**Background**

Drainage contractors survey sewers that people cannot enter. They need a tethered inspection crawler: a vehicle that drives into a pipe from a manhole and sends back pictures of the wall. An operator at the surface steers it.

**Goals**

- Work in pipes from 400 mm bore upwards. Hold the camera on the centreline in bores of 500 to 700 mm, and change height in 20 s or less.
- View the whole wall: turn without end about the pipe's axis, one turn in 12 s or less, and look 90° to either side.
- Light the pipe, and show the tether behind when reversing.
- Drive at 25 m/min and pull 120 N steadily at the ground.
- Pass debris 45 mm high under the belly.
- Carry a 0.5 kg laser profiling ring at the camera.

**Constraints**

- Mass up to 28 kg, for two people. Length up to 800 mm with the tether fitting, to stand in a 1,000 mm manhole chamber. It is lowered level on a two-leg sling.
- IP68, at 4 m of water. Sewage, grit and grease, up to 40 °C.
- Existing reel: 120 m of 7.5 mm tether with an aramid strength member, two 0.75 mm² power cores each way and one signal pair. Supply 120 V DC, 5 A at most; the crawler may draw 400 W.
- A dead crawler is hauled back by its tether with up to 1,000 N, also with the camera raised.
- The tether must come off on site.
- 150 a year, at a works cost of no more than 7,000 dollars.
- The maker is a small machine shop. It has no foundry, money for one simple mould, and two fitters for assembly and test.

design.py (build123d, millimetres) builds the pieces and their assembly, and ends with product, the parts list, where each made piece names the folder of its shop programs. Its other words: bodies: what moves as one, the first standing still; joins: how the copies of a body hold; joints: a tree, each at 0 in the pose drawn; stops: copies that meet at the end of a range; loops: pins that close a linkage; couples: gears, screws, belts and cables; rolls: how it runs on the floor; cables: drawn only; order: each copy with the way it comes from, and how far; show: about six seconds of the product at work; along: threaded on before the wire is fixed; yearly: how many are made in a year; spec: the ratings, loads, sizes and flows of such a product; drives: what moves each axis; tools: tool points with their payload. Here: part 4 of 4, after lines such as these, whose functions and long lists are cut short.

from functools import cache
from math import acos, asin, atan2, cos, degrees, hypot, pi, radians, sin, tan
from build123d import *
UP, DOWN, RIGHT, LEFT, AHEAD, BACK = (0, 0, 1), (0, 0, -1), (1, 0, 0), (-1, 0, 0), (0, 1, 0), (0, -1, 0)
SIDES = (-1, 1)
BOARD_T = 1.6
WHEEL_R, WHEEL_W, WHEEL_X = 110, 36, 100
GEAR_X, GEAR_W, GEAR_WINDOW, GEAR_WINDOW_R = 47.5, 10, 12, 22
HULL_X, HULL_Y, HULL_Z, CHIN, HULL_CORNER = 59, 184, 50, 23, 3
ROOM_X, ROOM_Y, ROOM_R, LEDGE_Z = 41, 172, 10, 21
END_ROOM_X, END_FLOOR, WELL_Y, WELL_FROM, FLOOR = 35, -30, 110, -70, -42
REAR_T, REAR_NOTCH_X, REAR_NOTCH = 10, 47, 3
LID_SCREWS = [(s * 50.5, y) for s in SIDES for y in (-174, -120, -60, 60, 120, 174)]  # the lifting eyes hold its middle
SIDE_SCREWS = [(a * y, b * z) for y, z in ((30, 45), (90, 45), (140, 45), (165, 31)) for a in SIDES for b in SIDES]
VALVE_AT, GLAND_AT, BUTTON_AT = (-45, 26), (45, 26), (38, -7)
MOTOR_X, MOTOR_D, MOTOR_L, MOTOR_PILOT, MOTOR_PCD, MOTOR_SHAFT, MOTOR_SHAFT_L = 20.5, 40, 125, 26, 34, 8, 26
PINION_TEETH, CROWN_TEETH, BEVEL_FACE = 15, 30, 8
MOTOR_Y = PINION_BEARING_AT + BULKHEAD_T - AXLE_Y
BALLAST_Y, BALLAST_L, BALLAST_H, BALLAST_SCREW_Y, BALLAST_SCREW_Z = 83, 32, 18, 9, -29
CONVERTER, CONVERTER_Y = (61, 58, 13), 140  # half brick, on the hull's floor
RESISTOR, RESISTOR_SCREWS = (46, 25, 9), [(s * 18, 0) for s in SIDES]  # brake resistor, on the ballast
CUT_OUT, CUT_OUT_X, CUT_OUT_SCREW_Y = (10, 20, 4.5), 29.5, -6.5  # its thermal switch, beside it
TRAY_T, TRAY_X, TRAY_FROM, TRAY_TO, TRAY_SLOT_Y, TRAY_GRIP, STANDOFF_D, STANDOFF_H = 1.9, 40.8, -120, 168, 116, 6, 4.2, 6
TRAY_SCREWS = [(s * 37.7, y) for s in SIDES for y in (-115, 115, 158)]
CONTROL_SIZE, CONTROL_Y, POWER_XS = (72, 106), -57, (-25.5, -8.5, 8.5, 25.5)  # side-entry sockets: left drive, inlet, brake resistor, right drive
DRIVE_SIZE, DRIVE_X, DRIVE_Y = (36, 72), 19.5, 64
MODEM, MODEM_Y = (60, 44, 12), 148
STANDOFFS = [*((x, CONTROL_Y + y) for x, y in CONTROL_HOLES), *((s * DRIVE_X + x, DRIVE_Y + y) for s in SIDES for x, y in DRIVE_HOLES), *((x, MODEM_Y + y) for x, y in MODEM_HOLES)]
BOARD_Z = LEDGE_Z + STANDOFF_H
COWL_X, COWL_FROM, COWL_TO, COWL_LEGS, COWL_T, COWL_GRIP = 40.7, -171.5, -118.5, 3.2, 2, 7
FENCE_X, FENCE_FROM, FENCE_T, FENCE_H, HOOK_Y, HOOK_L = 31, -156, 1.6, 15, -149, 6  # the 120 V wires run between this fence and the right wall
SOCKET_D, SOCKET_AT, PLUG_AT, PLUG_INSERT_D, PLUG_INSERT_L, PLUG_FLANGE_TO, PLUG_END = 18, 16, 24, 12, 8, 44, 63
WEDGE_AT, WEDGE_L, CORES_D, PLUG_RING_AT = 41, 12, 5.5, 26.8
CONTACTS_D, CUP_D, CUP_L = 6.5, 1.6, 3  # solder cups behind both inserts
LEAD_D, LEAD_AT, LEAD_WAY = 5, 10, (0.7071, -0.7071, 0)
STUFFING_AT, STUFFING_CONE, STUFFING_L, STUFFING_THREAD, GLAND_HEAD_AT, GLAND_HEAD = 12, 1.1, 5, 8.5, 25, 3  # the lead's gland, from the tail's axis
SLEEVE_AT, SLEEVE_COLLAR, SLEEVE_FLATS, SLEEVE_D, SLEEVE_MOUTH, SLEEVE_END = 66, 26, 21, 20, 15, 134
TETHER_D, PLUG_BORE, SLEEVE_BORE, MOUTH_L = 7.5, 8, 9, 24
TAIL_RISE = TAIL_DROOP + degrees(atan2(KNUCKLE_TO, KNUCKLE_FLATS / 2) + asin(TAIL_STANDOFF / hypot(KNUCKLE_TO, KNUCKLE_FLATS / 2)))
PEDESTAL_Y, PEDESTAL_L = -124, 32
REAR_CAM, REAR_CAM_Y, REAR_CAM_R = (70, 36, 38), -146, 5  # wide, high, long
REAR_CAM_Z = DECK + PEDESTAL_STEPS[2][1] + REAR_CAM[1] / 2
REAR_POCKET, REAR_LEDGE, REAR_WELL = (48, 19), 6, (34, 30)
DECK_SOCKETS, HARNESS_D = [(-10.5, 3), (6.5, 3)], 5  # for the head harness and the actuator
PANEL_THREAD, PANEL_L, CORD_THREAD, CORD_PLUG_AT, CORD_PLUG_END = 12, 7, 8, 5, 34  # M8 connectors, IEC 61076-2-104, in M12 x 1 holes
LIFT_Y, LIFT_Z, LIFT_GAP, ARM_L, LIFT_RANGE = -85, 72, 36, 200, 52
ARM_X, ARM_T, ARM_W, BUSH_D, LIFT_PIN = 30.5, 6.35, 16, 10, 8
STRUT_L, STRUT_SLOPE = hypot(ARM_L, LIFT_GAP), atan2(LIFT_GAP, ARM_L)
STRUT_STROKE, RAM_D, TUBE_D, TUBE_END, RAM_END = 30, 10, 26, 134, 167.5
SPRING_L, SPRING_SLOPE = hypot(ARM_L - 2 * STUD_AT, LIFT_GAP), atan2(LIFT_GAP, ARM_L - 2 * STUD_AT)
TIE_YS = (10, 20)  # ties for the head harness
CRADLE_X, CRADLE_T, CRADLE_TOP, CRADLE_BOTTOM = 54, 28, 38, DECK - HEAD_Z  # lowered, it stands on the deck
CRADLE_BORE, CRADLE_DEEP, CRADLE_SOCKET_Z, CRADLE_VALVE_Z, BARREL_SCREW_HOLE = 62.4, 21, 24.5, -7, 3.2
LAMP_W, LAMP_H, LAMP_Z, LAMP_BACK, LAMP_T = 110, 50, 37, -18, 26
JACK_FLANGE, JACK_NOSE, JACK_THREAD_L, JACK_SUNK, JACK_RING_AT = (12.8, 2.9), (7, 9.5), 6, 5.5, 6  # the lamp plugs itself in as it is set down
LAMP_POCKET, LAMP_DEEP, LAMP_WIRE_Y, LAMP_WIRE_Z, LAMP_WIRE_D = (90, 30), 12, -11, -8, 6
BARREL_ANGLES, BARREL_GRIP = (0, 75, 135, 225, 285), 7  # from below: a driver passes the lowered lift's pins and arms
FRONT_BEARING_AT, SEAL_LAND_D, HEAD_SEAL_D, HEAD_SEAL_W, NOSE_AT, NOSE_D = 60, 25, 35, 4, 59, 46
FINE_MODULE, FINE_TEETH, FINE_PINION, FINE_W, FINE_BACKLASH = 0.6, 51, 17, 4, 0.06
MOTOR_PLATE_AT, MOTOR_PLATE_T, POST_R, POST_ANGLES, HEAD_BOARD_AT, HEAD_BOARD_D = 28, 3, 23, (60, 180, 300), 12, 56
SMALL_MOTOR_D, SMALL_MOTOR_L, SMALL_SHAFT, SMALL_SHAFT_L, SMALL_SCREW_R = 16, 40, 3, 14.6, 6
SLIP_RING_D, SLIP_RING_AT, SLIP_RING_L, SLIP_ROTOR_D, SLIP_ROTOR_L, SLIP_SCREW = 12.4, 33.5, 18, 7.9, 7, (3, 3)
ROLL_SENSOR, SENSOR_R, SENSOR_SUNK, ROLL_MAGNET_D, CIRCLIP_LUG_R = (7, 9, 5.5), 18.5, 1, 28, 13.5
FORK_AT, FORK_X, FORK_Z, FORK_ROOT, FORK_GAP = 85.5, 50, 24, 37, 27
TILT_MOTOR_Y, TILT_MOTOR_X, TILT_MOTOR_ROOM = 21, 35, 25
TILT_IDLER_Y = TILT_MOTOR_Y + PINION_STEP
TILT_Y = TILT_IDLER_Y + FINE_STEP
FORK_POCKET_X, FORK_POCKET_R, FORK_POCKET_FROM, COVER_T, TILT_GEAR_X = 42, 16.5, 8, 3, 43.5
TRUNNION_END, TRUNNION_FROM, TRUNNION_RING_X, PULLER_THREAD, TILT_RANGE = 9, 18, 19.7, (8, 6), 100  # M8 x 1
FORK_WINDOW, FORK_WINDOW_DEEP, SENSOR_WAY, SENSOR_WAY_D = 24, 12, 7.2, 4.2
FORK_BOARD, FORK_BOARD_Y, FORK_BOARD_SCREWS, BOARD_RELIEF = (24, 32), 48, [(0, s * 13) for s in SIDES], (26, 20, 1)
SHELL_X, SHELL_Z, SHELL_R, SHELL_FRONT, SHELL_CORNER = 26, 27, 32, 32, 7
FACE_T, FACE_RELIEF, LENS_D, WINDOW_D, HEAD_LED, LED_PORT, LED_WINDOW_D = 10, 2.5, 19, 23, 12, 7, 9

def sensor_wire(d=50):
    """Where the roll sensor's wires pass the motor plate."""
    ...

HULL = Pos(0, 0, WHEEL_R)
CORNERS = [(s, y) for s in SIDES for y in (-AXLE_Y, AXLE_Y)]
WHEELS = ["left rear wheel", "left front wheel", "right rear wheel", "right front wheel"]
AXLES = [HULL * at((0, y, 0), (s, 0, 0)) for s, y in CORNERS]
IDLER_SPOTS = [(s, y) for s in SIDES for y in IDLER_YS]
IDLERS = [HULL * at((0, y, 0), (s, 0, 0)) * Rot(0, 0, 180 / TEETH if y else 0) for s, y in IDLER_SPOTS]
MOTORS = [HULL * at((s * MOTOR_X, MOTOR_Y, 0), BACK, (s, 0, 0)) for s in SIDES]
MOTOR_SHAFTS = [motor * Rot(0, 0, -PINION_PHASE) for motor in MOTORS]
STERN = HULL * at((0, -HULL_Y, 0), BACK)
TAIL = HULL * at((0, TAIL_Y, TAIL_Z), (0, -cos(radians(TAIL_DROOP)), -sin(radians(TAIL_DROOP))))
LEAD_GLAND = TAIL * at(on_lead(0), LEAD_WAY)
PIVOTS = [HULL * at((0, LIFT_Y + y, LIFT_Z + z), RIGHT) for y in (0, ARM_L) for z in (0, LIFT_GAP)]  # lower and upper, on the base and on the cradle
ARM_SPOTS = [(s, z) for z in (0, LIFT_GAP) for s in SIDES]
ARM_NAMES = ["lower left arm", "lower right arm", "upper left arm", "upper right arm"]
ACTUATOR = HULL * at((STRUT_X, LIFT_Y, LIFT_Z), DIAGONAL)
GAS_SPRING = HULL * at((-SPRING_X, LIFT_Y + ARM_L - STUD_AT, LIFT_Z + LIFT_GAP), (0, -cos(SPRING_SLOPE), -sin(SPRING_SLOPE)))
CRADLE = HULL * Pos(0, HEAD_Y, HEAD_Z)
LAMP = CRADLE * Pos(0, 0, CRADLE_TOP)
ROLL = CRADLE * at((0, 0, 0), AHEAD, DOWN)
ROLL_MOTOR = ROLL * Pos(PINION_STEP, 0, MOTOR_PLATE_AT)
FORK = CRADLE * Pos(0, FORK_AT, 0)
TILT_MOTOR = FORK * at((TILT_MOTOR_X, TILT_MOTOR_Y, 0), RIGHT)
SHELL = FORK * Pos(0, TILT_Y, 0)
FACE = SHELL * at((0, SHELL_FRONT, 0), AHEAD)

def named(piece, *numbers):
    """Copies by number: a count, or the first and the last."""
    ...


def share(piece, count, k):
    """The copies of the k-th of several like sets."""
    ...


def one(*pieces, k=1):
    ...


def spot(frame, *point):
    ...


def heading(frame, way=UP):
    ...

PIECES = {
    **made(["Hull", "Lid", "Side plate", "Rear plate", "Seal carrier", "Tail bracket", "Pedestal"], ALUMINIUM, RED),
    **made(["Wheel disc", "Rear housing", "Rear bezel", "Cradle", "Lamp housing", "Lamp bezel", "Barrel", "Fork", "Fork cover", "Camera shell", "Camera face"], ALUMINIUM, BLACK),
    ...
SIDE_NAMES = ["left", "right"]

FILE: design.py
IDLER_NAMES = [f"{side} idler {k}" for side in SIDE_NAMES for k in (1, 2, 3)]
ON_ARMS = {"lower left arm": ["Spring stud-1", "Lift clip-9"], "upper left arm": ["Spring stud-2", "Lift clip-10", *named("Cable tie", 2)]}
BODIES = {
    "frame": ["Hull-1"],
    **{wheel: [*one("Axle", "Axle shim", "Axle gear", "Gear key", "Hub", "Hub key", "Hub washer", "Hub bolt", "Wheel disc", "Tyre", "Axle bearing inner", "Carrier bearing inner", k=k + 1), *share("Wheel screw", 4, k),
               *(one("Bevel wheel", "Bevel key", "Bevel clip", k=k // 2 + 1) if "rear" in wheel else [])] for k, wheel in enumerate(WHEELS)},
    **{idler: one("Idler", "Idler bearing outer", k=k + 1) for k, idler in enumerate(IDLER_NAMES)},
    **{f"{side} motor": [*one("Drive motor shaft", "Pinion key", "Bevel pinion", "Pinion spacer", "Pinion circlip", k=k + 1), *share("Pinion bearing inner", 2, k)] for k, side in enumerate(SIDE_NAMES)},
    "tail": [*one("Knuckle", "Tail pin", "Tail pin screw", "Socket potting", "Tail socket", "Plug insert", "Plug body", "Plug key", "Tether wedge", "Potting", "Plug ring", "Lock nut", "Cap nut", "Tether seal", "Sleeve",
                 "Gland seal", "Gland screw"), *named("Fill screw", 4)],
    **{arm: [f"Lift arm-{k + 1}", *share("Lift bush", 2, k), *ON_ARMS.get(arm, [])] for k, arm in enumerate(ARM_NAMES)},
    "actuator": one("Actuator", "Eye bush"),
    "actuator rod": [*one("Actuator rod", "Slip link"), "Eye bush-2", *named("Link spring", 2), *named("Link screw", 2)],
    "gas spring": ["Gas spring-1"],
    "gas spring rod": ["Gas spring rod-1"],
    "cradle": [*one("Cradle", "Lamp housing", "Lamp foot ring", "Lamp board", "Lamp seal", "Lamp window", "Lamp bezel", "Barrel", "Barrel ring", "Head desiccant", "Strut pin", "Motor plate", "Plate grommet", "Roll sensor", "Head motor", "Head board",
                    "Lamp socket", "Lamp plug", "Slip ring rotor", "Rotor bush"),
               "Panel socket-2", "Cord plug-2", "Fill valve-2", "Lift pin-2", *named("Lift clip", 4, 8), *named("Roll seal", 2), *named("Lamp bolt", 2), *named("Lamp board screw", 2), *named("Lamp bezel screw", 6),
               *named("Barrel screw", len(BARREL_ANGLES)), *named("Roll bearing outer", 2), *named("Plate spacer", 3), *named("Board spacer", 3), *named("Post screw", 3), *named("Roll motor screw", 2), *named("Lamp screw", 2)],
    "roll motor": one("Head motor shaft", "Head pinion", "Head pinion clip"),
    "fork": [*one("Fork", "Spindle", "Roll shim", "Roll gear", "Roll key", "Roll magnet", "Roll circlip", "Slip ring", "Slip ring screw", "Fork board", "Fork ring", "Tilt idler pin", "Tilt sensor"), "Head motor-2", *named("Roll bearing inner", 2),
             *named("Fork screw", 4), *named("Fork board screw", 2), *named("Fork cover", 2), *named("Cover seal", 2), *named("Cover screw", 14), *named("Tilt motor screw", 2), *named("Tilt bearing outer", 2), *named("Tilt seal", 4)],
    "tilt motor": one("Head motor shaft", "Head pinion", "Head pinion clip", k=2),
    "tilt idler": ["Tilt idler-1"],
    "camera": [*one("Camera shell", "Wire trunnion", "Wire liner", "Gear trunnion", "Tilt magnet", "Face seal", "Camera face", "Camera window", "Ring board", "Zoom camera"), "Head desiccant-2",
               *named("Tilt bearing inner", 2), *named("Trunnion ring", 2), *named("Face screw", 4), *named("LED window", 4), *named("Zoom screw", 2)],
}

# Screws go in with thread locker, gears and seal lips run in grease, and the axle and roll shims are picked to take up the end play
JOINS = [
    *([*one(ring, "Axle", k=k + 1), "press"] for k in range(4) for ring in ("Axle bearing inner", "Carrier bearing inner")),
    *([f"Pinion bearing inner-{k + 1}", f"Bevel pinion-{k // 2 + 1}", "press"] for k in range(4)),
    *([f"Axle seal-{k + 1}", f"Seal carrier-{k // 2 + 1}", "press"] for k in range(8)),
    *([*one("Tyre", "Wheel disc", k=k + 1), "overmould"] for k in range(4)),
    *([*one("Idler bearing outer", "Idler", k=k + 1), "press"] for k in range(6)),
    *([f"Lift bush-{k + 1}", f"Lift arm-{k // 2 + 1}", "press"] for k in range(8)),
    ["Eye bush-1", "Actuator-1", "press"], ["Eye bush-2", "Slip link-1", "press"], ["Slip link-1", "Actuator rod-1", "clamp"],
    *([copy, "Tray-1", "press"] for copy in named("Standoff", len(STANDOFFS))),  # self-clinching: the sheet flows into a groove under each head
    *([f"{ring}-{k}", seat, "press"] for k in (1, 2) for ring, seat in (("Roll bearing outer", "Barrel-1"), ("Roll seal", "Barrel-1"), ("Tilt bearing outer", "Fork-1"),
                                                                      ("Rear dowel", "Hull-1"), ("Bulkhead dowel", "Hull-1"), ("Stop pin", "Lift base-1"))),
    *([trunnion, "Camera shell-1", "press"] for trunnion in one("Wire trunnion", "Gear trunnion")),
    *([seal, "Fork-1", "press"] for seal in named("Tilt seal", 4)),
    *([*one(*pair), "press"] for pair in (("Tilt idler pin", "Fork"), ("Plate grommet", "Motor plate"), ("Rotor bush", "Motor plate"), ("Slip ring rotor", "Rotor bush"), ("Wire liner", "Wire trunnion"))),
    *([*one(*pair), "glue"] for pair in (("Tail socket", "Knuckle"), ("Socket potting", "Knuckle"), ("Plug insert", "Plug body"), ("Potting", "Plug body"), ("Desiccant", "Hull"), ("Roll magnet", "Roll gear"), ("Roll sensor", "Motor plate"),
                                         ("Head desiccant", "Cradle"), ("Plug key", "Plug body"), ("Tilt magnet", "Gear trunnion"), ("Camera window", "Camera face"),
                                         ("Rear window", "Rear bezel"), ("Lamp window", "Lamp bezel"))),
    *([screw, shell, "glue"] for screw, shell in zip(named("Fill screw", 4), ["Knuckle-1"] * 2 + ["Plug body-1"] * 2)),  # they go in while the resin is wet
    ["Tilt sensor-1", "Fork cover-2", "glue"], ["Head desiccant-2", "Camera shell-1", "glue"],
    *([tie, "Lift arm-3", "tie"] for tie in named("Cable tie", 2)),
    *([window, "Camera face-1", "glue"] for window in named("LED window", 4)),
]


def hinge(name, on_body, frame, axis, moves=None, **more):
    return {"name": name, "type": "hinge", "on": on_body, "moves": moves or name, "at": spot(frame, 0, 0, 0), "axis": axis, **more}


def across(frame, x):
    return frame * Pos(0, 0, x)


JOINTS = [
    *(hinge(wheel, "frame", across(axle, HULL_X), LEFT) for wheel, axle in zip(WHEELS, AXLES)),
    *(hinge(idler, "frame", across(pin, GEAR_X + GEAR_W / 2), LEFT) for idler, pin in zip(IDLER_NAMES, IDLERS)),
    *(hinge(f"{side} motor", "frame", motor, AHEAD) for side, motor in zip(SIDE_NAMES, MOTORS)),
    hinge("tail", "frame", TAIL, LEFT, range=[0, round(TAIL_RISE, 1)]),
    hinge("lift", "frame", across(PIVOTS[0], -ARM_X), RIGHT, ARM_NAMES[0], range=[0, LIFT_RANGE]),
    *(hinge(arm, "frame", across(PIVOTS[bool(z)], s * ARM_X), RIGHT) for arm, (s, z) in zip(ARM_NAMES[1:], ARM_SPOTS[1:])),
    hinge("cradle", ARM_NAMES[0], across(PIVOTS[2], -ARM_X), RIGHT),
    hinge("actuator", "frame", ACTUATOR, RIGHT),
    hinge("gas spring", "upper left arm", GAS_SPRING, RIGHT),
    *({"name": f"{strut} rod", "type": "slide", "on": strut, "moves": f"{strut} rod", "at": spot(frame, 0, 0, 100), "axis": heading(frame)} for strut, frame in (("actuator", ACTUATOR), ("gas spring", GAS_SPRING))),
    hinge("head roll", "cradle", across(ROLL, FRONT_BEARING_AT), AHEAD, "fork"),
    hinge("roll motor", "cradle", ROLL_MOTOR, AHEAD),
    hinge("tilt", "fork", SHELL, RIGHT, "camera", range=[-TILT_RANGE, TILT_RANGE]),
    hinge("tilt idler", "fork", FORK * Pos(TILT_GEAR_X, TILT_IDLER_Y, 0), RIGHT),
    hinge("tilt motor", "fork", TILT_MOTOR, RIGHT),
]

LOOPS = [
    *({"between": [arm, "cradle"], "at": spot(PIVOTS[2 + bool(z)], 0, 0, s * ARM_X), "axis": RIGHT} for arm, (s, z) in zip(ARM_NAMES[1:], ARM_SPOTS[1:])),
    {"between": ["actuator rod", "cradle"], "at": spot(ACTUATOR, 0, 0, STRUT_L), "axis": RIGHT},
    {"between": ["gas spring rod", "lower left arm"], "at": spot(GAS_SPRING, 0, 0, SPRING_L), "axis": RIGHT},
]


def spur_train(k):
    """Rear axle gear, three idlers and front axle gear of one side."""
    joints = [WHEELS[2 * k], *IDLER_NAMES[3 * k:3 * k + 3], WHEELS[2 * k + 1]]
    gears = [f"Axle gear-{2 * k + 1}", *share("Idler", 3, k), f"Axle gear-{2 * k + 2}"]
    return [{"follows": joints[i + 1], "drive": joints[i], "ratio": -1, "between": [gears[i + 1], gears[i]]} for i in range(4)]


COUPLES = [
    *spur_train(0), *spur_train(1),
    *({"follows": f"{side} motor", "drive": f"{side} rear wheel", "ratio": SIDES[k] * CROWN_TEETH / PINION_TEETH, "between": one("Bevel pinion", "Bevel wheel", k=k + 1)} for k, side in enumerate(SIDE_NAMES)),
    {"follows": "roll motor", "drive": "head roll", "ratio": -FINE_TEETH / FINE_PINION, "between": one("Head pinion", "Roll gear")},
    {"follows": "tilt idler", "drive": "tilt", "ratio": -1, "between": one("Tilt idler", "Gear trunnion")},
    {"follows": "tilt motor", "drive": "tilt idler", "ratio": -FINE_TEETH / FINE_PINION, "between": ["Head pinion-2", "Tilt idler-1"]},
]

DRIVES = [
    *({"joint": f"{side} rear wheel", "by": one("Drive motor", "Drive motor shaft", k=k + 1), "rated": 9, "peak": 18, "speed": 275} for k, side in enumerate(SIDE_NAMES)),
    {"joint": "lift", "by": one("Actuator", "Actuator rod"), "rated": 9.6, "peak": 10.6, "speed": 4},  # 500 N on the shortest lever, 19.3 at the top; at the peak the slip link gives
    {"joint": "head roll", "by": one("Head motor", "Head motor shaft"), "rated": 0.7, "peak": 1, "speed": 40},
    {"joint": "tilt", "by": one("Head motor", "Head motor shaft", k=2), "rated": 0.6, "peak": 1, "speed": 40},
]


def put(pieces, way=UP, travel=40, **more):
    return {"put": pieces, "from": list(way), "travel": travel, **more}


def steer(pieces, *moves):
    return {"put": pieces, "path": [list(move) for move in moves]}


def group(name, first, *steps):
    return {"group": name, "steps": [{"put": first}, *steps]}


def bearing(name, k):
    return one(f"{name} inner", f"{name} outer", k=k)


def axle_steps(k):
    s, n = CORNERS[k][0], k + 1
    out, inward = (s, 0, 0), (-s, 0, 0)
    rear = CORNERS[k][1] < 0
    return [*([steer([f"Bevel wheel-{k // 2 + 1}"], (-4 * s, 0, 0), (0, 0, 80))] if rear else []),
            group(f"axle {n}", [f"Axle-{n}"], put([f"Gear key-{n}", *([f"Bevel key-{k // 2 + 1}"] if rear else [])], AHEAD, 10), put([f"Axle gear-{n}"], inward), put([f"Axle shim-{n}"], inward),
                  put(bearing("Axle bearing", n), inward), put(bearing("Carrier bearing", n), out, 70)),
            put([f"@axle {n}"], out, 50),
            *([put([f"Bevel clip-{k // 2 + 1}"], UP, 70)] if rear else [])]

def pinion_steps(k):
    n = k + 1
    return [group(f"pinion {n}", [f"Bevel pinion-{n}"], put(bearing("Pinion bearing", 2 * n - 1), AHEAD), put([f"Pinion spacer-{n}"], AHEAD), put(bearing("Pinion bearing", 2 * n), AHEAD),
                  {"put": [f"Pinion circlip-{n}"], "in_place": "opened"}),
            put([f"@pinion {n}"], BACK),
            group(f"motor {n}", one("Drive motor", "Drive motor shaft", k=n), put([f"Pinion key-{n}"], heading(MOTOR_SHAFTS[k], RIGHT), 10)), put([f"@motor {n}"], AHEAD)]


def idler_steps(k):
    out, n = (IDLER_SPOTS[k][0], 0, 0), k + 1
    return [put([f"Idler pin-{n}"], out, 30), group(f"idler {n}", [f"Idler-{n}"], put(bearing("Idler bearing", n), out, 20)), put([f"@idler {n}"], out, 30), put([f"Idler washer-{n}"], out, 20)]


def carrier_steps(k):
    s, n = CORNERS[k][0], k + 1
    out = (s, 0, 0)
    return [group(f"carrier {n}", [f"Seal carrier-{n}"], *(put([seal], (-s, 0, 0), 30) for seal in share("Axle seal", 2, k)[::-1]), put([f"Carrier ring-{n}"], (-s, 0, 0), 15)),
            put([f"@carrier {n}"], out, 70), put(share("Carrier screw", 4, k), out, 60)]


def wheel_steps(k):
    out, n = (CORNERS[k][0], 0, 0), k + 1
    return [put([f"Hub key-{n}"], AHEAD, 12), put([f"Hub-{n}"], out, 50), put([f"Hub washer-{n}"], out, 20), put([f"Hub bolt-{n}"], out, 30),
            group(f"wheel {n}", [f"Wheel disc-{n}"], {"put": [f"Tyre-{n}"], "in_place": "poured"}),  # the rubber is pressed and cured on the disc
            put([f"@wheel {n}"], out, 50), put(share("Wheel screw", 4, k), out, 50)]


def both_sides(steps):
    return [step for k, s in enumerate(SIDES) for step in steps(k, (s, 0, 0))]


AFT, FORE = heading(TAIL), heading(TAIL, DOWN)
ORDER = [
    {"put": ["Hull-1"]},
    put(named("Bulkhead dowel", 2), UP, 100), put(["Rear seal-1", *named("Rear dowel", 2)], BACK, 10),
    group("rear plate", ["Rear plate-1"], put(one("Fill valve", "Gland", "Power button"), BACK, 30), put(named("Screw ring", 4), AHEAD, 10)),
    put(["@rear plate"], BACK, 30), put(named("Rear screw", 4), BACK, 20),
    put(one("Ballast", "Converter"), UP, 110), put(named("Converter screw", 4), UP, 100),
    *(step for k in range(4) for step in axle_steps(k)),
    group("motors", ["Bulkhead-1"], *pinion_steps(0), *pinion_steps(1), put(["Bearing retainer-1"], BACK, 20), put(named("Motor screw", 8), BACK, 50)),
    steer(["@motors"], (0, 12, 0), (0, 0, 90)), put(named("Bulkhead screw", 2), UP, 100),
    put(named("Cross screw", 2), LEFT),
    *(step for k in range(6) for step in idler_steps(k)),
    *both_sides(lambda k, out: [put(one("Side seal", k=k + 1), out, 70), put(one("Side plate", k=k + 1), out, 70), put(share("Side screw", len(SIDE_SCREWS), k), out)]),
    *(step for k in range(4) for step in carrier_steps(k)),
    put(named("Skid", 2), DOWN, 10), put(named("Skid screw", 6), DOWN, 20),
    put(one("Brake resistor", "Brake cut-out", "Desiccant"), UP, 100), put([*named("Resistor screw", 2), "Cut-out screw-1"], UP, 90),
    group("tray", ["Tray-1"], put(named("Standoff", len(STANDOFFS)), DOWN, 10)),
    put(["@tray"]), put(named("Tray screw", len(TRAY_SCREWS))), put(["Control board-1", *named("Drive board", 2), "Modem-1"]), put(named("Board screw", len(STANDOFFS))),
    put(["Gear guard-1"]), put(named("Guard screw", 2)),
    put(["Tail bracket-1"], BACK, 10), put(named("Tail screw", 4), BACK, 60),
    # The lead is drawn through gland and knuckle and soldered outside; the insert follows it back in, the gland is drawn tight, and the resin goes in last
    group("knuckle", ["Knuckle-1"], put(["Tail socket-1"], AFT, 30), put(["Gland seal-1"], heading(LEAD_GLAND), 20), put(["Gland screw-1"], heading(LEAD_GLAND), 15),
          {"put": ["Socket potting-1"], "in_place": "poured"}, put(named("Fill screw", 2), heading(TAIL, BACK), 10)),
    put(["@knuckle"], BACK, 60), put(["Tail pin-1"], LEFT, 70), put(["Tail pin screw-1"], heading(TAIL, BACK), 25),  # its lead is wired while the hull is open

    group("rear camera", ["Rear board-1"], put(["Rear camera-1"], AHEAD, 15), put(named("Rear board screw", 2), BACK, 15)),
    group("rear bezel", ["Rear bezel-1"], put(["Rear window-1"], AHEAD, 10)),
    group("rear housing", ["Rear housing-1"], put(["Panel socket-1"], AHEAD, 15), put(["Lift socket-1"], AHEAD, 30), put(["@rear camera"], BACK, 30), put(named("Rear board screw", 3, 4), BACK, 20),
          put(["Rear window seal-1"], BACK, 10), put(["@rear bezel"], BACK, 10), put(named("Rear bezel screw", 4), BACK, 15)),
    group("pedestal", ["Pedestal-1"], put(["Pedestal ring-1"], DOWN, 10)),
    group("lid", ["Lid-1"], put(["@pedestal"], UP, 10), put(named("Pedestal screw", 4), UP, 50), put(["Pedestal ring-2"], UP, 10), put(["@rear housing"], UP, 30), put(named("Housing screw", 2), UP, 50)),
    put(["Lid seal-1"], UP, 10), put(["@lid"], UP, 20),  # its three pigtails are plugged in with the lid held 100 above the hull; their loops come to lie on the gear guard
    put(named("Lid screw", len(LID_SCREWS)), UP, 20), put(named("Lifting eye", 2), UP, 20),

    group("face", ["Camera face-1"], put(["Camera window-1", *named("LED window", 4)], AHEAD, 10), put(["Ring board-1"], BACK, 10), put(["Zoom camera-1"], BACK, 20), put(named("Zoom screw", 2), BACK, 60)),
    group("wire trunnion", ["Wire trunnion-1"], put(["Trunnion ring-1"], RIGHT, 15)),
    group("gear trunnion", ["Gear trunnion-1"], put(["Trunnion ring-2"], LEFT, 15), put(["Tilt magnet-1"], RIGHT, 10)),
    group("sensor cover", ["Fork cover-2"], put(["Tilt sensor-1"], LEFT, 10)),
    group("fork", ["Fork-1"], *both_sides(lambda k, out: [*(put([seal], out, 30) for seal in share("Tilt seal", 2, k)), put(bearing("Tilt bearing", k + 1), out, 20)]),
          put(one("Head motor", "Head motor shaft", k=2), LEFT, 100), put(named("Tilt motor screw", 2), RIGHT, 25), put(["Head pinion-2", "Tilt idler pin-1"], RIGHT, 20),
          steer(["Head pinion clip-2"], (0, -6, 0), (15, 0, 0)), put(["Tilt idler-1"], RIGHT, 20),
          put(["Camera shell-1"], AHEAD, 70), put(["@wire trunnion"], LEFT), put(["@gear trunnion"], RIGHT), put(["Wire liner-1"], LEFT), put(["Head desiccant-2"], AHEAD, 60),
          put(["Face seal-1"], AHEAD, 10), put(["@face"], AHEAD, 60), put(named("Face screw", 4), AHEAD, 20),
          put(["Cover seal-2"], RIGHT, 10), put(["@sensor cover"], RIGHT, 10), put(share("Cover screw", 7, 1), RIGHT, 15),
          group("spindle", ["Spindle-1"], put(["Fork ring-1"], AHEAD, 10), put(one("Slip ring", "Slip ring rotor"), BACK, 30), put(["Slip ring screw-1"], UP, 10)),
          put(["@spindle"], BACK, 15), put(named("Fork screw", 4), BACK, 65),  # the slip ring's two plugs are led through the fork's window first
          put(["Fork board-1", "Cover seal-1"], LEFT, 15), put(named("Fork board screw", 2), LEFT, 15), put(["Fork cover-1"], LEFT, 10), put(share("Cover screw", 7, 0), LEFT, 15)),
    group("motor plate", ["Motor plate-1"], put(["Plate grommet-1"], AHEAD, 8), put(one("Head motor", "Head motor shaft"), BACK, 20), put(named("Roll motor screw", 2), AHEAD, 20), put(one("Head pinion", "Roll sensor"), AHEAD, 15),
          put(["Head pinion clip-1"], UP, 10)),
    group("head", ["Barrel-1"], put(bearing("Roll bearing", 1), BACK, 65), put(bearing("Roll bearing", 2), AHEAD, 25), put(["Roll seal-1"], AHEAD, 15), put(["Roll seal-2"], AHEAD, 15),
          put(["@fork"], AHEAD, 60), put(["Roll shim-1"], BACK, 60),
          put(["Roll key-1"], BACK, 60), put(["Roll gear-1"], BACK, 60), put(["Roll magnet-1"], BACK, 60), {"put": ["Roll circlip-1"], "in_place": "opened"}, put(named("Plate spacer", 3), BACK, 60),
          put(["@motor plate"], BACK, 70), put(["Rotor bush-1"], BACK, 50),  # the rotor's plug comes through the plate's hole and the board's slot
          put(named("Board spacer", 3), BACK, 50), put(["Head board-1"], BACK), put(named("Post screw", 3), BACK, 70), put(["Barrel ring-1"], BACK, 15)),
    group("lamp bezel", ["Lamp bezel-1"], put(["Lamp window-1"], BACK, 10)),
    group("lamp", ["Lamp housing-1"], put(["Lamp plug-1"], DOWN, 30), put(["Lamp board-1"], AHEAD, 20), put(named("Lamp board screw", 2), AHEAD, 25), put(["Lamp seal-1"], AHEAD, 10), put(["@lamp bezel"], AHEAD, 10),
          put(named("Lamp bezel screw", 6), AHEAD, 15)),
    group("cradle", ["Cradle-1"], put(["Panel socket-2", "Fill valve-2"], BACK, 30), put(["Head desiccant-1"], AHEAD, 25), put(["Lamp socket-1"], UP, 10), put(["Lamp foot ring-1"], UP, 10)),
    *(group(arm, [f"Lift arm-{k + 1}"], put(share("Lift bush", 2, k), (ARM_SPOTS[k][0], 0, 0), 15), *([put(ON_ARMS[arm][:1], RIGHT, 10)] if arm in ON_ARMS else [])) for k, arm in enumerate(ARM_NAMES)),

    steer(["Lift base-1"], (0, 0, 10), (0, 20, 0), (0, 0, 70)), put(named("Base screw", 4), UP, 80),
    group("slip link", ["Slip link-1"], put(["Eye bush-2"], LEFT, 30), put(named("Link spring", 2), LEFT, 10), put(named("Link screw", 2), LEFT, 25)),  # its screws stay loose until the strut pin is in
    group("actuator", one("Actuator", "Actuator rod"), put(["Eye bush-1"], LEFT, 30), put(["@slip link"], heading(ACTUATOR))),
    *(put([f"@{link}"], UP, 70) for link in (*ARM_NAMES[:2], "actuator")),
    put(["Base pin-1"], RIGHT, 120), *both_sides(lambda k, out: [put(one("Pivot cap", "Stop pin", k=k + 1), out, 20)]),
    put(["@upper left arm"], UP, 30), put(["@upper right arm"], UP, 30), put(["Lift pin-1"], RIGHT, 110), put(named("Lift clip", 3), UP, 20),
    steer(["@cradle"], (0, 14, 0), (0, 0, 80)), put(["Lift pin-2", "Strut pin-1"], RIGHT, 110), put(named("Lift clip", 4, 8), BACK, 20),  # the bare cradle stands on the deck
    steer(one("Gas spring", "Gas spring rod"), (12, 0, 0), (0, 0, 80)), put(named("Lift clip", 9, 10), UP, 20),  # on and off with the lift at its top stop, held short by a strap round its eyes
    put(["@head"], AHEAD, 25),  # the pigtails of both sockets are plugged in first
    *(steer([screw], (0, -60, 0), way) for screw, way in zip(named("Barrel screw", len(BARREL_ANGLES)), ((0, 0, 90), (-50, 0, 0), (0, 0, 40), (0, 0, 40), (50, 0, 0)))),
    put(["@lamp"], UP, 20), steer(named("Lamp bolt", 2), (0, 0, 15), (0, -50, 0)), put(named("Lamp screw", 2), AHEAD, 20),
    put(one("Cord plug", "Lift plug"), AHEAD, 8), steer(["Cord plug-2"], (0, -15, 0), (0, 0, 80)),  # out from under the lamp's guard, then up
    {"put": named("Cable tie", 2), "in_place": "tied"},

    # Body and wedge are slid up the tether while the cores are soldered, then drawn down over the insert; the resin goes in last
    group("plug", ["Plug body-1"], put(["Tether wedge-1"], FORE, 40), put(one("Plug insert", "Plug ring"), FORE, 20), {"put": ["Potting-1"], "in_place": "poured"}, put(named("Fill screw", 3, 4), LEFT, 10),
          put(["Plug key-1"], RIGHT, 10)),
    put(["@plug"], AFT, 25),
    put(["Lock nut-1"], AFT, 50), put(["Cap nut-1"], AFT, 20), put(["Tether seal-1"], AFT, 20), put(["Sleeve-1"], AFT, 15),
    *(step for k in range(4) for step in wheel_steps(k)),
]


# 120 V DC, 5 A, isolated: surface box (fuse, latching stop button, which cuts all power) - tether - tail connector - tail lead - converter.
#   Two 0.75 mm2 cores and two contacts each way, and a pair for the modem. At the peak of 400 W, 120 m (2.8 ohm) take 3.6 A and leave 110 V.
# Power button: the converter's on/off input, by a pair of its own.
# 24 V, 21 A: converter, which limits its current - control board. The peak is 15 A: drive boards 6.2 A each, held there by their comparators (3.1 A rated, 8 A fuses),
#   actuator 1.4 A, held by its bridge (0.7 A rated), head 0.8 A (resettable fuse 1.1 A), modem and rear camera 0.2 A (resettable fuses 0.3 A).
# Brake resistor: a comparator with a reference of its own switches it in above 27 V, where it takes 8 A (10 A fuse); the wheels slip before the hauled motors give 7 A.
#   A bimetal cut-out on the ballast lies in series with it.
# 3.3 V: switching regulators on the control board (1 A) and the head board (80 mA), for processors, encoders and sensors. The actuator's potentiometer is fed through 2.2 kohm.
# Drive motors and their encoders: a drive board each, by the motor leads. No brakes: the bridges short the motors.
# Actuator and its potentiometer: bridge and input on the control board, by the right, five-pole socket of the rear housing.
# Roll motor, roll sensor and lamp (by the connector in its foot): head board, which the head harness feeds with 24 V and RS-485 from the left socket.
#   The RS-485 pair has a TVS array at the socket of each board.
# Tilt motor, tilt sensor, zoom camera and ring LEDs: head board, through slip ring and fork board. Video: head harness - control board - modem - tether.
# Hull and head each hold 0.5 bar of dry gas, with a valve, desiccant and a pressure sensor of their own. Vents join cradle, fork and camera into one room.

def via(body, frame, point, way):
    return [body, spot(frame, *point), heading(frame, way)]


def cable(d, finish, *stations):
    return {"d": d, "finish": finish, "through": list(stations)}


def lead(d, finish, body, frame, *stations):
    """A cable that stays within one body."""
    return cable(d, finish, *(via(body, frame, *station) for station in stations))


BLUE, DARK_BLUE, GREY = "#1793d1 plastic", "#14508c plastic", "grey plastic"
PAIR = (("red plastic", 0.6), ("black plastic", -0.6))
PLUG_Z = BOARD_Z + BOARD_T + 5
POWER_Z, CONTROL_SOCKET_Y, DRIVE_SOCKET_YS = BOARD_Z + BOARD_T + 2.6, CONTROL_Y + CONTROL_SIZE[1] / 2 - 7, [DRIVE_Y + s * (DRIVE_SIZE[1] / 2 - 7) for s in SIDES]
CONVERTER_PLUG_Y, CONVERTER_PLUG_Z = CONVERTER_Y - 18, END_FLOOR + CONVERTER[2] + 5
SOCKET_Y, SOCKET_Z = REAR_CAM_Y + REAR_CAM[2], REAR_CAM_Z + DECK_SOCKETS[0][1]
CABLE_Z = LIFT_Z + LIFT_GAP + ARM_W / 2 + HARNESS_D / 2 + 0.2
COIL_Z = LEDGE_Z + COWL_LEGS + COWL_T + 1.5  # where the lid's pigtails lie on the gear guard
CLAMPED_Z = FLOOR + BALLAST_H + 2.5
SLIP_RING_END = SLIP_RING_AT + SLIP_RING_L - FORK_AT
FORK_PLUG_X, FORK_PLUG_YS = -FORK_POCKET_X - BOARD_T - 1.4, [FORK_BOARD_Y + s * FORK_BOARD[0] / 2 for s in SIDES]


def behind_fence(x, z):
    """Under the gear guard's hook."""
    return (x, HOOK_Y + HOOK_L / 2, z), AHEAD


def to_converter(x, z, slot, pin):
    """Along the right wall, over the tray, and down through its slot."""
    return [*(((x, y, z), AHEAD) for y in (-115, -20, 95)), ((slot[0], TRAY_SLOT_Y + slot[1], 22), (-0.3, 0, -1)), ((pin, CONVERTER_PLUG_Y, CONVERTER_PLUG_Z), DOWN)]


def through_trunnion(z, y, across, socket_z):
    """From a socket of the fork board, over the liner's mouth and along the tilt axis."""
    return [via("fork", FORK, (FORK_PLUG_X, FORK_PLUG_YS[1], socket_z), (-0.7, 1, 0)), via("fork", FORK, (1.4 - FORK_X, TILT_Y - 4 + across, z + 0.3 * socket_z), (0.35, 1, -0.09 * socket_z)),
            via("camera", SHELL, (-TILT_GEAR_X, y, z), RIGHT)]


CABLES = [
    lead(CORES_D - 0.5, "black plastic", "tail", TAIL, ((0, 0, PLUG_AT + PLUG_INSERT_L + CUP_L), UP), ((0, 0, WEDGE_AT + WEDGE_L), UP)),  # the tether's cores
    cable(TETHER_D, BLUE, via("tail", TAIL, (0, 0, WEDGE_AT + WEDGE_L), UP), via("tail", TAIL, (0, 0, SLEEVE_END - MOUTH_L), UP), via("frame", HULL, (9, -420, -24), (0.25, -1, -0.65)),
          via("frame", HULL, (40, -520, -94), (0.3, -1, -0.45)), via("frame", HULL, (75, -640, TETHER_D / 2 - WHEEL_R), (0.25, -1, 0))),  # tether
    cable(LEAD_D, DARK_BLUE, *(via("tail", LEAD_GLAND, (0, 0, r), UP) for r in (5, GLAND_HEAD_AT + GLAND_HEAD)), via("tail", HULL, (36, -237, -7), (0.8, -0.3, 0.2)), via("tail", HULL, (47, -239, 2), (0.5, 0.1, 1)),
          via("frame", STERN, (*GLAND_AT, REAR_T + 18), DOWN), via("frame", STERN, (*GLAND_AT, 3), DOWN)),  # tail lead
    *(lead(1.8, colour, "frame", HULL, ((45, -187, z - 1.6), AHEAD), ((39, -177, z - 0.5), (-1, 0.8, 0.1)), ((33.5, -167, z + 1), (0.1, 1, 0.2)), behind_fence(39, z + 6), *to_converter(39, z + 11, (26, across), pin))
      for colour, z, across, pin in (("red plastic", 29.5, 3, 10), ("black plastic", 27.5, 0.5, 7))),  # 120 V and 0 V
    *(lead(1.2, GREY, "frame", HULL, ((BUTTON_AT[0] + shift, -180, BUTTON_AT[1] + 5), UP), ((29 + shift, -179, 21), (-0.1, 0, 1)), ((29 + shift, -171, 29), AHEAD), ((34 + shift / 1.5, -157, 31), (0.3, 1, 0)),
           behind_fence(35.5 + shift, 31), *to_converter(39.5, z, (26, across), pin)) for shift, z, across, pin in ((-1, 36.5, -2, 4), (1, 35, -3.6, 2))),  # power button
    lead(2, GREY, "frame", HULL, ((43.4, -187, 27), AHEAD), ((38, -178, 29.5), (-1, 0.7, 0.2)), ((31, -167.5, 32), (0, 1, 0.1)), behind_fence(36.5, 37.5), *(((39, y, 44), AHEAD) for y in (-115, -20, 95)),
         ((27, MODEM_Y - MODEM[1] / 2, PLUG_Z + 2), AHEAD)),  # line pair
    lead(4.5, "red plastic", "frame", HULL, ((-7, CONVERTER_PLUG_Y, CONVERTER_PLUG_Z), UP), ((-5, TRAY_SLOT_Y + 1, 22), (0, -0.2, 1)), ((-3, 92, 42), BACK), ((-3, 40, 42), BACK),
         ((POWER_XS[1], CONTROL_SOCKET_Y, POWER_Z), BACK)),  # 24 V
    *(lead(2, "white plastic", "frame", HULL, ((x, BALLAST_Y + y, CLAMPED_Z), AHEAD), ((x / 2 + side, 108, -8), (-x / 40, 0.3, 1)), ((1.5 + side, TRAY_SLOT_Y - 2, 22), UP), ((3 + side, 92, 42), BACK), ((3 + side, 40, 42), BACK),
           ((POWER_XS[2] + side, CONTROL_SOCKET_Y, POWER_Z), BACK)) for x, y, side in ((3, RESISTOR[1] / 2, -1), (CUT_OUT_X - 2, CUT_OUT[1] / 2, 1))),  # to the brake resistor, and back from its cut-out
    lead(2, "white plastic", "frame", HULL, ((12, BALLAST_Y + RESISTOR[1] / 2, CLAMPED_Z), AHEAD), ((21, 105.5, CLAMPED_Z), RIGHT), ((CUT_OUT_X + 2.5, BALLAST_Y + CUT_OUT[1] / 2, CLAMPED_Z), BACK)),  # resistor to cut-out
    lead(2.5, GREY, "frame", HULL, ((-27, MODEM_Y - MODEM[1] / 2, PLUG_Z + 2), BACK), ((-37, 90, 42), BACK), ((-37, -20, 42), BACK), ((-31, -58, PLUG_Z + 2), (0.2, -1, -0.3))),  # modem to control board
    *(lead(3.5, "red plastic", "frame", HULL, ((s * POWER_XS[3], CONTROL_SOCKET_Y, POWER_Z), AHEAD), ((s * DRIVE_X, DRIVE_SOCKET_YS[0], POWER_Z), AHEAD)) for s in SIDES),  # drive power
    *(lead(2.5, GREY, "frame", HULL, ((s * 22, -36, PLUG_Z + 1), (0, 0.6, 1)), ((s * 21, -20, 42), AHEAD), ((s * 20, 34, 42), AHEAD), ((s * DRIVE_X, 51, PLUG_Z + 1), (0, 0.6, -1))) for s in SIDES),  # drive control
    *(lead(3.5, "black plastic", "frame", HULL, ((s * DRIVE_X, DRIVE_SOCKET_YS[1], POWER_Z), AHEAD), ((s * DRIVE_X, TRAY_SLOT_Y, 17), DOWN), ((s * MOTOR_X, 98, 2), BACK), ((s * MOTOR_X, MOTOR_Y + MOTOR_L, 2), BACK))
      for s in SIDES),  # motor leads
    *(lead(2.6, "black plastic", "frame", HULL, ((s * 15, -103, PLUG_Z + 3), BACK), ((s * 28, -130, COIL_Z + 2), (s * 0.1, -1, -0.1)), ((s * 29, -154, COIL_Z), BACK), ((s * 16, -167, COIL_Z), (-s, 0, 0)),
           ((s * 3, -154, COIL_Z), AHEAD), ((s * 3, -139, COIL_Z), AHEAD), ((s * 3, PEDESTAL_Y - 2, 41), UP), ((s * 3, PEDESTAL_Y - 4.5, 104), (s * 0.2, 0, 1)), ((x, SOCKET_Y - PANEL_L, SOCKET_Z), AHEAD))
      for s, (x, _) in zip(SIDES, DECK_SOCKETS)),  # the sockets' pigtails, each with a loop of 140
    *(lead(2, colour, "frame", HULL, ((2 * x, -103, PLUG_Z), BACK), ((2 * x - 22, -128, 36), (-0.4, -1, 0)), ((2 * x - 24, -152, 34), BACK), ((-12, -164 + 2 * x, 34), RIGHT), ((-2 * x, -152, 33), AHEAD),
           ((-2 * x, -130, 31.5), AHEAD), ((-2 * x, PEDESTAL_Y + 4, 41.5), UP), ((-2 * x, PEDESTAL_Y + 4, 103), UP), ((-2 * x, REAR_CAM_Y + REAR_LEDGE + 8, REAR_CAM_Z), BACK))
      for colour, x in PAIR),  # rear camera and LEDs, two pairs with a like loop
    cable(HARNESS_D, "black rubber", via("frame", HULL, (DECK_SOCKETS[0][0], SOCKET_Y + CORD_PLUG_END, SOCKET_Z), AHEAD), via("upper left arm", HULL, (-21, -17, 113), (-0.7, 1, 1)),
          *(via("upper left arm", HULL, (-ARM_X - ARM_T / 2, y, CABLE_Z), AHEAD) for y in TIE_YS), via("upper left arm", HULL, (-35, 45, 136), (0.7, 1, 2)), via("upper left arm", HULL, (-19, 57, 147), (1.7, 1, -0.1)),
          via("cradle", CRADLE, (0, -CRADLE_T - CORD_PLUG_END, CRADLE_SOCKET_Z), AHEAD)),  # head harness: 92 free behind its ties and 108 before them, for a radius of 25 at any lift
    cable(4.5, "black rubber", via("frame", HULL, (DECK_SOCKETS[1][0], SOCKET_Y + CORD_PLUG_END, SOCKET_Z), AHEAD),
          via("actuator", ACTUATOR, (-15, -17, 100), (0.7, -0.5, 1)), via("actuator", ACTUATOR, (0, -TUBE_D / 2, TUBE_END - 7), (0, 0.7, 1))),  # actuator lead
    lead(3, "black plastic", "cradle", CRADLE, ((0, -CRADLE_DEEP, CRADLE_SOCKET_Z), AHEAD), ((-10, -7, 20), (-1, 0.3, -0.6)), ((-21, -12.5, 1), (0.2, -0.3, -1)), ((-4.5, -15, -10.5), (1, 0.1, 0.1)),
         ((8, -9.5, 1.5), (0.1, 0.5, 1)), ((0, 5, 14), (-0.3, 1, 0.3))),  # socket to the head board, with a turn of slack for plugging it
    lead(1.5, "white plastic", "cradle", CRADLE, ((0, LAMP_WIRE_Y, CRADLE_TOP - JACK_THREAD_L), DOWN), ((7.5, -11, 24), (1, 0, -0.3)), ((26.5, -10, 4), DOWN), ((19, -10, -13), LEFT), ((11, -10, -4.5), UP),
         ((18, 5, 13.5), AHEAD)),  # lamp socket to the head board, likewise
    lead(1.5, "white plastic", "cradle", LAMP, ((0, LAMP_WIRE_Y, JACK_SUNK + JACK_THREAD_L), UP), ((0, LAMP_WIRE_Y, 21), UP), ((0, -1, LAMP_Z + LAMP_WIRE_Z), AHEAD)),  # lamp plug to its board
    *(lead(1, colour, "cradle", CRADLE, ((-21.5, 5, 3.5 + x), BACK), ((-22 - x, -3, -8 + x), (0.2, -0.3, -1)), ((-8, -10, x - 20), (1, 0, -0.2))) for colour, x in PAIR),  # roll motor
    lead(1.2, GREY, "cradle", ROLL, ((*sensor_wire(), HEAD_BOARD_AT), UP), ((*sensor_wire(), 31), UP), ((*sensor_wire(2 * SENSOR_R + ROLL_SENSOR[0]), 35), (0.5, -0.87, 0.3))),  # roll sensor
    *(lead(1.8, colour, "cradle", ROLL, ((0, 1.6 * y, SLIP_RING_AT - SLIP_ROTOR_L), DOWN), ((0, 1.6 * y, HEAD_BOARD_AT - BOARD_T), DOWN), ((-5.5, 1.6 * y, -3.5), DOWN), ((2.5, 1.6 * y, -11.5), RIGHT),
           ((11, 1.6 * y, -4), (0.1, 0, 1)), ((8, 1.6 * y, 5), (-0.6, 0, 1))) for colour, y in PAIR),  # slip ring's rotor to the head board
    *(lead(1.8, colour, "fork", FORK, ((0, SLIP_RING_END, 1.6 * z), AHEAD), ((-2, 0, 1.6 * z), (-0.3, 1, 0)), ((-14, 15, 3 * z), (-1, 0.4, 0)), ((-35, 19, 6 * z), (-1, 0.2, 0)),
           ((FORK_PLUG_X, FORK_PLUG_YS[0], 8 * z), AHEAD)) for colour, z in PAIR),  # slip ring's case to the fork board, in two bundles
    *(lead(1, colour, "fork", FORK, ((FORK_PLUG_X, FORK_PLUG_YS[0], z - 12.6), BACK), ((-39, 24, z - 8), (1, -0.3, 0.2)), ((TILT_MOTOR_X - SMALL_MOTOR_L, TILT_MOTOR_Y, z - 3), RIGHT)) for colour, z in PAIR),  # tilt motor
    lead(1, GREY, "fork", FORK, ((FORK_PLUG_X, FORK_PLUG_YS[0], 12.4), BACK), ((-39, 24, 9), (1, -0.4, -0.1)), ((-8, 13.6, 7), RIGHT), ((FORK_POCKET_X + 2, TILT_MOTOR_Y - SENSOR_WAY, SENSOR_WAY), RIGHT),
         *(((FORK_X - 1.2, y, 7.5), AHEAD) for y in (22, 50)), ((FORK_X - 1, TILT_Y - 5, 2), AHEAD)),  # tilt sensor
    *(cable(1.2, colour, *through_trunnion(z, -0.6, 0, socket_z), via("camera", SHELL, (-13, -0.6, z), RIGHT)) for (colour, z), socket_z in zip(PAIR, (6.8, -0.5))),  # zoom camera: supply and control, video
    *(cable(0.8, colour, *through_trunnion(z - 0.2, 1, 1, z - 7), via("camera", SHELL, (-TRUNNION_FROM - 1, 1, z - 0.2), RIGHT), via("camera", SHELL, (-15, 4.9, z + 0.5), (0.1, 1, 0.3)),
            via("camera", SHELL, (-15.2, SHELL_FRONT - BOARD_T, 6.5 + z), AHEAD)) for colour, z in PAIR),  # ring LEDs
]

product = {
    "name": "Tethered pipe inspection crawler",
    "yearly": 150,
    "pieces": PIECES, "bodies": BODIES, "joins": JOINS, "joints": JOINTS, "loops": LOOPS, "couples": COUPLES, "drives": DRIVES, "order": ORDER, "cables": CABLES,
    "stops": [*({"joint": "tail", "at": angle, "between": one("Knuckle", "Tail bracket")} for angle in (0, round(TAIL_RISE, 1))), {"joint": "lift", "at": 0, "between": one("Cradle", "Lid")},
              {"joint": "lift", "at": LIFT_RANGE, "between": one("Lift arm", "Stop pin")}],
    "rolls": {"along": AHEAD, "wheels": [[wheel, f"Tyre-{k + 1}"] for k, wheel in enumerate(WHEELS)]},
    "tools": [{"on": "Camera face-1", "at": spot(FACE, 0, 0, FACE_T), "payload_kg": 0.5}],
    "show": [{"light": True, "seconds": 0.3}, {"move": {"roll": 300}, "seconds": 1.4}, {"move": {"lift": LIFT_RANGE}, "seconds": 1.4}, {"move": {"tilt": 90}, "seconds": 0.8},
             {"move": {"head roll": 360}, "seconds": 1.8, "steady": True}, {"move": {"tilt": 0, "lift": 0}, "seconds": 1.2}],
    "spec": {"grams": 25500, "volts": 120, "watts": 400, "ip": 68,
             "loads": [{"on": part, "newtons": 1000, "way": heading(TAIL)} for part in one("Plug body", "Tether wedge")]},  # hauled back by the tether
}
